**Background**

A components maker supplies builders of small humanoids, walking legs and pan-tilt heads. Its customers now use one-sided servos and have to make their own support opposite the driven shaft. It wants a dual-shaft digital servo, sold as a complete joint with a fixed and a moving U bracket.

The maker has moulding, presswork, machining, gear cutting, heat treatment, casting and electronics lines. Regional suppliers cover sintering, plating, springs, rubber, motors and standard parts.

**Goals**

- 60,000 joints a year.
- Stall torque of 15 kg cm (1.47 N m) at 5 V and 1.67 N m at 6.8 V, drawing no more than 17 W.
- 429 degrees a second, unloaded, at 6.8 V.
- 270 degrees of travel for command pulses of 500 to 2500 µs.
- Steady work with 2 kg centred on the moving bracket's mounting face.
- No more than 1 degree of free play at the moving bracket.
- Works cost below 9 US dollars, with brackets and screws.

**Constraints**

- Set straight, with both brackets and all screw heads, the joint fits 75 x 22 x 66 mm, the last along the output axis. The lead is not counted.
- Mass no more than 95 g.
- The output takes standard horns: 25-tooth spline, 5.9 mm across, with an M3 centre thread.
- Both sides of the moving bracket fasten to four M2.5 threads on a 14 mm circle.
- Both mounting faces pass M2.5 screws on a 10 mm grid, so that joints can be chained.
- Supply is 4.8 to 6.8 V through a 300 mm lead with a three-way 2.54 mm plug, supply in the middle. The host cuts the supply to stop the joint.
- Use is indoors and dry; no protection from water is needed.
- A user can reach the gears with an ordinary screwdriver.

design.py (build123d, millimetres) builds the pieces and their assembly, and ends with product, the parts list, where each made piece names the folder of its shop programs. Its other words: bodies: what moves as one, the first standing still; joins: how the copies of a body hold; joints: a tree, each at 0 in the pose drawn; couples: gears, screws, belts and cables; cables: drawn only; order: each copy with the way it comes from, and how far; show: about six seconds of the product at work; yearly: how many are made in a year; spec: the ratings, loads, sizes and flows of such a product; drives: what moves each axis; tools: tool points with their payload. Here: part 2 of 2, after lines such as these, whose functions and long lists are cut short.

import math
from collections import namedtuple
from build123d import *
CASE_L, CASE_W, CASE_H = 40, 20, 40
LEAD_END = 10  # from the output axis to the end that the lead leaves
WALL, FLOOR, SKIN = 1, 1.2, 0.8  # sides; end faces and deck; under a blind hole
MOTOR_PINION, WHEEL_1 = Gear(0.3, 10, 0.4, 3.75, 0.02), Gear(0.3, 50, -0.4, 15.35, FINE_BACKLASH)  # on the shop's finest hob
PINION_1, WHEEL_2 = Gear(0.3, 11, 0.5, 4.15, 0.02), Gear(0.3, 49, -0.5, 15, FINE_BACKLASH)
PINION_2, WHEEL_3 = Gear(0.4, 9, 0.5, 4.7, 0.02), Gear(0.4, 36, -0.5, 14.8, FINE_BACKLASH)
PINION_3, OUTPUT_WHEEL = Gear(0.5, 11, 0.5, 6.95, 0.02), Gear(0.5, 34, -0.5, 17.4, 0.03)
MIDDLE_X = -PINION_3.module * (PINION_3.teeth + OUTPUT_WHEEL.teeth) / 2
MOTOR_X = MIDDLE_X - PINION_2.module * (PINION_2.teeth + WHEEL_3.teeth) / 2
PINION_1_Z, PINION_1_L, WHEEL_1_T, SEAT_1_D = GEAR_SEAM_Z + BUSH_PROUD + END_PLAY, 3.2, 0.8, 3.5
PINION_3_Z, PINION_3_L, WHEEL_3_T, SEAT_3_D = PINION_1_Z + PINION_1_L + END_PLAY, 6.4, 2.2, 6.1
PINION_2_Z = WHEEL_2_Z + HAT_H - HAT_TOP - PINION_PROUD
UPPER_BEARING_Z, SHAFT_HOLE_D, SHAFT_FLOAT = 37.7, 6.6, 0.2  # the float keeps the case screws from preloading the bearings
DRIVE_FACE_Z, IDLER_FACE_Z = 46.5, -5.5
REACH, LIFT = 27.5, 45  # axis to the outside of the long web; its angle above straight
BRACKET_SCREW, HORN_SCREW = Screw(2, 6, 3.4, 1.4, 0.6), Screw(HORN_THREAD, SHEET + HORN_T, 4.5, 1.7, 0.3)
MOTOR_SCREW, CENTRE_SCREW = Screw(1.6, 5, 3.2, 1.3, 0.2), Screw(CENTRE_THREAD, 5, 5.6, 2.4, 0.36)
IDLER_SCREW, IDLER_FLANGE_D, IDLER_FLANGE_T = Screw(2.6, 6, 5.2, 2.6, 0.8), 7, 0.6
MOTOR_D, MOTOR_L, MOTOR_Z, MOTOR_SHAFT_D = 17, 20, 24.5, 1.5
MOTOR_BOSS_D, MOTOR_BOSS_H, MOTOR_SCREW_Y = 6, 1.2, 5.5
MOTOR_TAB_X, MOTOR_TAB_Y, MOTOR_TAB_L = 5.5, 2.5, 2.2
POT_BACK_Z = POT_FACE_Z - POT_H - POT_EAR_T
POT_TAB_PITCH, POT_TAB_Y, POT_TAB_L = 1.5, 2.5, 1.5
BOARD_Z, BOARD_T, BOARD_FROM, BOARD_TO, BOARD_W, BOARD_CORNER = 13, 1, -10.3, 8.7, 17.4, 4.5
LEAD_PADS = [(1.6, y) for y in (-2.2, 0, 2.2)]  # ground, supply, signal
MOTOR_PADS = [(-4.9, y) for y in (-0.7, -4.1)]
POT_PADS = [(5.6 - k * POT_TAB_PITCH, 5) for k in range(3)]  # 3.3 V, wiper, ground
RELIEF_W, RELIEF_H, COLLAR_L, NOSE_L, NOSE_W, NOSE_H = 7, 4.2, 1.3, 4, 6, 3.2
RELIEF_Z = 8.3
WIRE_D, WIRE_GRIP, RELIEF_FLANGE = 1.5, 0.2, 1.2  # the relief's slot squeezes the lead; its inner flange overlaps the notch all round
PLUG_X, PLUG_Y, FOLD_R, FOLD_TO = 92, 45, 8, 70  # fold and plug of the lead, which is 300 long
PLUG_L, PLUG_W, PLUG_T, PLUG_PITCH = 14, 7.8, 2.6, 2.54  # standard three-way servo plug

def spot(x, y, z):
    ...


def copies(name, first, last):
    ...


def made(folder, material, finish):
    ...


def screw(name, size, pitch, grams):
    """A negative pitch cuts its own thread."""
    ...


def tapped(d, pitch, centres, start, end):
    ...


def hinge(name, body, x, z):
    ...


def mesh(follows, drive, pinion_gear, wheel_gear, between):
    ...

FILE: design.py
def put(names, way, travel):
    return {"put": [names] if isinstance(names, str) else names, "from": way, "travel": travel}


def wire(d, colour, *points):
    return {"d": d, "finish": f"{colour} plastic", "through": [["case", place, way] for place, way in points]}


def lead_wire(k, colour):
    """One of the lead's wires: from its pad through the strain relief, where the ribbon stands on edge, then flat on the floor in a fold to the plug."""
    side, lie, y, r = (k - 1) * WIRE_D, WIRE_D / 2, RELIEF_Z + 1, FOLD_R
    fold = [(42, y, RIGHT), (PLUG_X + 3 * r, y, RIGHT), (PLUG_X + 4 * r, y + r, FRONT), (PLUG_X + 4 * r, FOLD_TO, FRONT), (PLUG_X + 3 * r, FOLD_TO + r, LEFT),
            (PLUG_X + 2 * r, FOLD_TO, REAR), (PLUG_X + 2 * r, y + 2 * r, REAR), (PLUG_X + r, y + r, LEFT), (PLUG_X, y + 2 * r, FRONT), (PLUG_X, PLUG_Y - r, FRONT)]
    return wire(WIRE_D, colour, (spot(*LEAD_PADS[k], BOARD_Z), REAR), (spot(LEAD_END - 3 * WALL, side, RELIEF_Z), RIGHT),
                (spot(LEAD_END + COLLAR_L + NOSE_L, side, RELIEF_Z), RIGHT), ([29, y - side, lie + 1], RIGHT),
                *[([px + side * way[1], py - side * way[0], lie], way) for px, py, way in fold], ([PLUG_X + (k - 1) * PLUG_PITCH, PLUG_Y, PLUG_T / 2], FRONT))


def motor_wire(k, colour):
    """From its pad to the motor's tab, in a loop that lets the deck be lifted off the board."""
    (x, y), r = MOTOR_PADS[k], 3.5
    tab_y, tab_z = (MOTOR_TAB_Y, -MOTOR_TAB_Y)[k], MOTOR_Z - MOTOR_L - 1.6
    return wire(1, colour, (spot(x, y, BOARD_Z), REAR), (spot(x + r / 2, y, tab_z + r), REAR), (spot(x - r / 2, y, tab_z), LEFT),
                (spot(MOTOR_X + MOTOR_TAB_X + 0.15, tab_y, tab_z), LEFT))


def potentiometer_wire(k, colour):
    """From its tab to its pad, in a like loop between potentiometer and board."""
    (x, y), tab_x, r = POT_PADS[k], (k - 1) * POT_TAB_PITCH, 2.4
    loop_x, loop_y, loop_z, loop_r = 2.4, -2.5, BOARD_Z + BOARD_T + r, 2.8 - 0.7 * (k - 1)
    return wire(0.6, colour, (spot(tab_x, POT_TAB_Y, POT_BACK_Z - POT_TAB_L), REAR), (spot(tab_x, POT_TAB_Y - r, loop_z), UP), (spot(loop_x - loop_r, loop_y, loop_z), UP),
                (spot(loop_x, loop_y - loop_r, loop_z), RIGHT), (spot(loop_x + loop_r, loop_y, loop_z), DOWN), (spot(x, y - r, loop_z), DOWN), (spot(x, y, BOARD_Z + BOARD_T), REAR))


FRONT, REAR, RIGHT, LEFT, UP, DOWN = [0, 1, 0], [0, -1, 0], [1, 0, 0], [-1, 0, 0], [0, 0, 1], [0, 0, -1]  # FRONT is the gear side
ALONG_ARM = [math.cos(math.radians(LIFT)), 0, math.sin(math.radians(LIFT))]
TRAVEL = 270
MOTOR = "brushed DC motor 17 x 20, three-pole, 6.8 V, 1.6 ohm, 3.16 mN m per A, 20100 rpm at 0.1 A, knurled 1.5 shaft"
POT = "potentiometer 5k, 330 degrees, 10 mm, two-ear flange"
BEARING = "ball bearing MR106ZZ 6x10x3"
NYLON, BRASS, STEEL, SATIN = "PA6-GF30", "brass C360", "alloy steel 42CrMo4", "aluminium"

product = {
    "name": "Dual-shaft robot servo with U brackets",
    "yearly": 60000,
    "pieces": {
        "Gear cover": made("gear_cover", NYLON, "black plastic"),
        "Middle case": made("middle_case", NYLON, "black plastic"),
        "Rear cover": made("rear_cover", NYLON, "black plastic"),
        "Strain relief": made("strain_relief", "TPE", "black rubber"),
        "Motor pinion": made("motor_pinion", BRASS, "brass"),
        "First pinion": made("pinion_1", STEEL, "steel"),
        "Second pinion": made("pinion_2", STEEL, "steel"),
        "Third pinion": made("pinion_3", STEEL, "steel"),
        "First wheel": made("wheel_1", BRASS, "brass"),
        "Second wheel": made("wheel_2", STEEL, "steel"),
        "Third wheel": made("wheel_3", STEEL, "steel"),
        "Output gear": made("output_gear", STEEL, "steel"),
        "Potentiometer key": made("potentiometer_key", "PA6", "white plastic"),
        "Pin bush": made("pin_bush", BRASS, "brass"),
        "Drive horn": made("drive_horn", "aluminium 6061-T6", SATIN),
        "Idler horn": made("idler_horn", "aluminium 6061-T6", SATIN),
        "Long bracket": made("long_bracket", "aluminium 5052-H32", SATIN),
        "Short bracket": made("short_bracket", "aluminium 5052-H32", SATIN),
        "Control board": made("control_board", "FR4", "green"),
        "Motor": {"bought": MOTOR, "material": "steel", "finish": "zinc steel", "grams": 14,
                  "threads": tapped(MOTOR_SCREW.d, 0.35, [(0, MOTOR_SCREW_Y), (0, -MOTOR_SCREW_Y)], 0, -2.8)},
        "Motor rotor": {"bought": MOTOR, "material": "steel", "finish": "steel", "grams": 6},
        "Potentiometer": {"bought": POT, "finish": "dark green plastic", "grams": 1},
        "Potentiometer shaft": {"bought": POT, "material": "brass", "finish": "brass", "grams": 0.6},
        "Bearing inner ring": {"bought": BEARING, "material": "bearing steel", "finish": "steel", "grams": 0.3},
        "Bearing outer ring": {"bought": BEARING, "material": "bearing steel", "finish": "steel", "grams": 0.45},
        "Middle pin": {"bought": "needle roller 2 x 13.8, 60 HRC, ground", "material": "bearing steel", "finish": "steel", "grams": 0.34},
        "Post pin": {"bought": "needle roller 2 x 7.8, 60 HRC, ground", "material": "bearing steel", "finish": "steel", "grams": 0.19},
        "Plug": {"bought": "servo plug, three contacts at 2.54, keyed, 6.8 V 3 A", "finish": "black plastic", "grams": 0.6},
        "Case screw": {"bought": "TAPPING 1.7x32", "finish": "blackened steel"},
        "Potentiometer screw": {"bought": "TAPPING 1.7x4"},
        "Motor screw": {"bought": "ISO7045 M1.6x5"},
        "Centre screw": {"bought": "ISO7045 M3x5"},
        "Bracket screw": screw("cross pan head tapping screw PB 2 x 6", BRACKET_SCREW, -0.6, 0.2),
        "Idler screw": screw("cross washer head tapping screw PWB 2.6 x 6", IDLER_SCREW, -0.9, 0.6),
        "Horn screw": screw("cross pan head machine screw M2.5 x 4.5 with locking patch", HORN_SCREW, 0.45, 0.3),
    },
    "bodies": {
        "case": ["Middle case-1"],
        "arm": ["Output gear-1", "Drive horn-1", "Centre screw-1", "Long bracket-1", "Idler horn-1", *copies("Horn screw", 1, 8),
                "Bearing outer ring-1", "Bearing inner ring-2", "Potentiometer key-1", "Potentiometer shaft-1"],
        "third gear": ["Third pinion-1", "Third wheel-1"],
        "second gear": ["Second pinion-1", "Second wheel-1"],
        "first gear": ["First pinion-1", "First wheel-1"],
        "rotor": ["Motor rotor-1", "Motor pinion-1"],
    },
    "joins": [
        ["Motor pinion-1", "Motor rotor-1", "press"],
        ["First wheel-1", "First pinion-1", "press"],
        ["Second wheel-1", "Second pinion-1", "press"],
        ["Third wheel-1", "Third pinion-1", "press"],
        ["Pin bush-1", "Middle case-1", "press"],
        ["Pin bush-2", "Gear cover-1", "press"],
        ["Pin bush-3", "Gear cover-1", "press"],
        ["Bearing outer ring-1", "Output gear-1", "press"],
        ["Bearing outer ring-2", "Gear cover-1", "press"],
        ["Potentiometer-1", "Middle case-1", "press"],
        ["Potentiometer key-1", "Output gear-1", "press"],
        ["Potentiometer shaft-1", "Potentiometer key-1", "press"],
        ["Drive horn-1", "Output gear-1", "press"],
    ],
    "joints": [
        # 135 degrees each side of straight, by the controller; pushed 2 further, the long web meets the case, well inside the potentiometer's track.
        # Both ends are taught to each servo with its bracket on, which takes out the spline's step of 14.4 degrees and the track's error.
        {**hinge("output", "arm", 0, UPPER_BEARING_Z), "range": [-TRAVEL / 2 - LIFT, TRAVEL / 2 - LIFT]},
        hinge("gear 3", "third gear", MIDDLE_X, PINION_3_Z),
        hinge("gear 2", "second gear", MOTOR_X, PINION_2_Z),
        hinge("gear 1", "first gear", MIDDLE_X, PINION_1_Z),
        hinge("motor", "rotor", MOTOR_X, MOTOR_Z),
    ],
    "couples": [
        mesh("gear 3", "output", PINION_3, OUTPUT_WHEEL, ["Third pinion-1", "Output gear-1"]),
        mesh("gear 2", "gear 3", PINION_2, WHEEL_3, ["Second pinion-1", "Third wheel-1"]),
        mesh("gear 1", "gear 2", PINION_1, WHEEL_2, ["First pinion-1", "Second wheel-1"]),
        mesh("motor", "gear 1", MOTOR_PINION, WHEEL_1, ["Motor pinion-1", "First wheel-1"]),
    ],
    "drives": [{"joint": "output", "by": ["Motor-1", "Motor rotor-1"], "rated": 0.55, "peak": 1.67, "speed": 429, "brake": False}],
    "tools": [{"on": "Long bracket-1", "at": [REACH * ALONG_ARM[0], (IDLER_FACE_Z + DRIVE_FACE_Z) / 2, CASE_W / 2 + REACH * ALONG_ARM[2]], "payload_kg": 2}],
    # Supply rail: 4.8 to 6.8 V from the host on the red and brown wires, 5 mA at rest and 2.5 A at stall; the host fuses it, and stops the joint by cutting it.
    # Logic rail: 3.3 V and 5 mA from the board's regulator, for the microcontroller and the potentiometer.
    # Motor: two wires from a bridge of MOSFETs, 12 A on the high sides and 5 A, rated for 3 V at the gate, on the low sides.
    # It is interlocked so that no state of its two inputs shorts a leg. Both inputs high brake the motor,
    # which is also the off-time of the 2 kHz chopping; the timer passes through coast for 20 us at each change.
    # Its shunt feeds the controller's comparator, which is blanked for 5 us at each edge and ends a pulse only at 4.5 A, in a reversal or a short,
    # and its converter, which is read all through each pulse:
    # the firmware sets the pulses' width for a mean of 2.94 A at most, cuts a stall back after a second,
    # keeps the motor's current to 0.75 A rms over a minute, and lets go when the chip's own sensor reads 85 C.
    # Potentiometer: three wires, its wiper to an analogue input.
    # Command: pulses of 500 to 2500 us on the orange wire, to an input of the microcontroller. A tester teaches neutral and both ends over the same wire,
    # into the EEPROM, with the case shut. The firmware is loaded at the UPDI pad, which faces the rear cover.
    # There is no holding brake, fan or stop button.
    "cables": [
        *[lead_wire(k, colour) for k, colour in enumerate(("#3a2018", "red", "#f0a020"))],
        *[motor_wire(k, colour) for k, colour in enumerate(("red", "black"))],
        *[potentiometer_wire(k, colour) for k, colour in enumerate(("red", "white", "black"))],
    ],
    "order": [
        # The servo is stacked on its rear cover. The board comes with its lead and motor wires, and the relief threaded on the lead
        {"put": ["Rear cover-1"]},
        put(["Control board-1", "Strain relief-1"], FRONT, 12),
        {"group": "deck", "steps": [
            {"put": ["Middle case-1"]},
            put(["Potentiometer-1", "Potentiometer shaft-1"], REAR, 35),
            put(copies("Potentiometer screw", 1, 2), REAR, 25),
            # The deck is turned gear side up here, and stays so until the case is screwed shut.
            put("Pin bush-1", FRONT, 10),
            put("Post pin-1", FRONT, 10),
            {"group": "first gear", "steps": [{"put": ["First pinion-1"]}, put("First wheel-1", REAR, 5)]},
            put("@first gear", UP, 20),
            put("Middle pin-1", FRONT, 16),
            {"group": "motor", "steps": [{"put": ["Motor-1", "Motor rotor-1"]}, put("Motor pinion-1", FRONT, 5)]},
            put("@motor", REAR, 25),  # the deck rests on it, by pilot and peg
            put(copies("Motor screw", 1, 2), FRONT, 15)]},  # with thread lock
        put("@deck", FRONT, 15),  # the five wires' free ends are soldered while it is held this far above the board
        {"group": "second gear", "steps": [{"put": ["Second wheel-1"]}, put("Second pinion-1", FRONT, 5)]},
        put("@second gear", FRONT, 15),
        {"group": "output gear", "steps": [{"put": ["Output gear-1"]}, put("Potentiometer key-1", REAR, 8), put(["Bearing outer ring-1", "Bearing inner ring-1"], REAR, 6)]},
        put("@output gear", FRONT, 18),  # turned on the boss until the key takes the blade; either way round will do, as the horn is set later
        {"group": "third gear", "steps": [{"put": ["Third pinion-1"]}, put("Third wheel-1", FRONT, 5)]},
        put("@third gear", FRONT, 18),  # then the teeth are greased
        {"group": "gear cover", "steps": [{"put": ["Gear cover-1"]}, put(copies("Pin bush", 2, 3), REAR, 15), put(["Bearing outer ring-2", "Bearing inner ring-2"], REAR, 15)]},
        put("@gear cover", FRONT, 20),
        put(copies("Case screw", 1, 4), FRONT, 42),
        put("Short bracket-1", LEFT, 25),
        put(copies("Bracket screw", 1, 4), REAR, 12),
        put(copies("Bracket screw", 5, 7), FRONT, 12),
        put("Drive horn-1", FRONT, 8),  # on the spline tooth nearest to straight at 1500 us
        put("Idler horn-1", REAR, 8),
        put("Long bracket-1", ALONG_ARM, 30),
        put("Centre screw-1", FRONT, 10),  # with thread lock
        put("Idler screw-1", REAR, 10),
        put(copies("Horn screw", 1, 4), REAR, 8),
        put(copies("Horn screw", 5, 8), FRONT, 8),
        put("Plug-1", UP, 10),  # it comes crimped on the lead
        # Last, on the tester: the arm is set straight and to 135 degrees each way against a gauge, and the controller stores the three readings.
    ],
    "show": [
        {"move": {"output": 90}, "seconds": 1.5},
        {"move": {"output": -36}, "seconds": 2},
        {"move": {"output": 45}, "seconds": 1.3},
        {"move": {"output": 0}, "seconds": 1},
    ],
    "spec": {
        "grams": 85,
        "volts": 6.8, "watts": 17,
        "loads": [{"joint": "output", "newton_metres": 1.67}],
    },
}
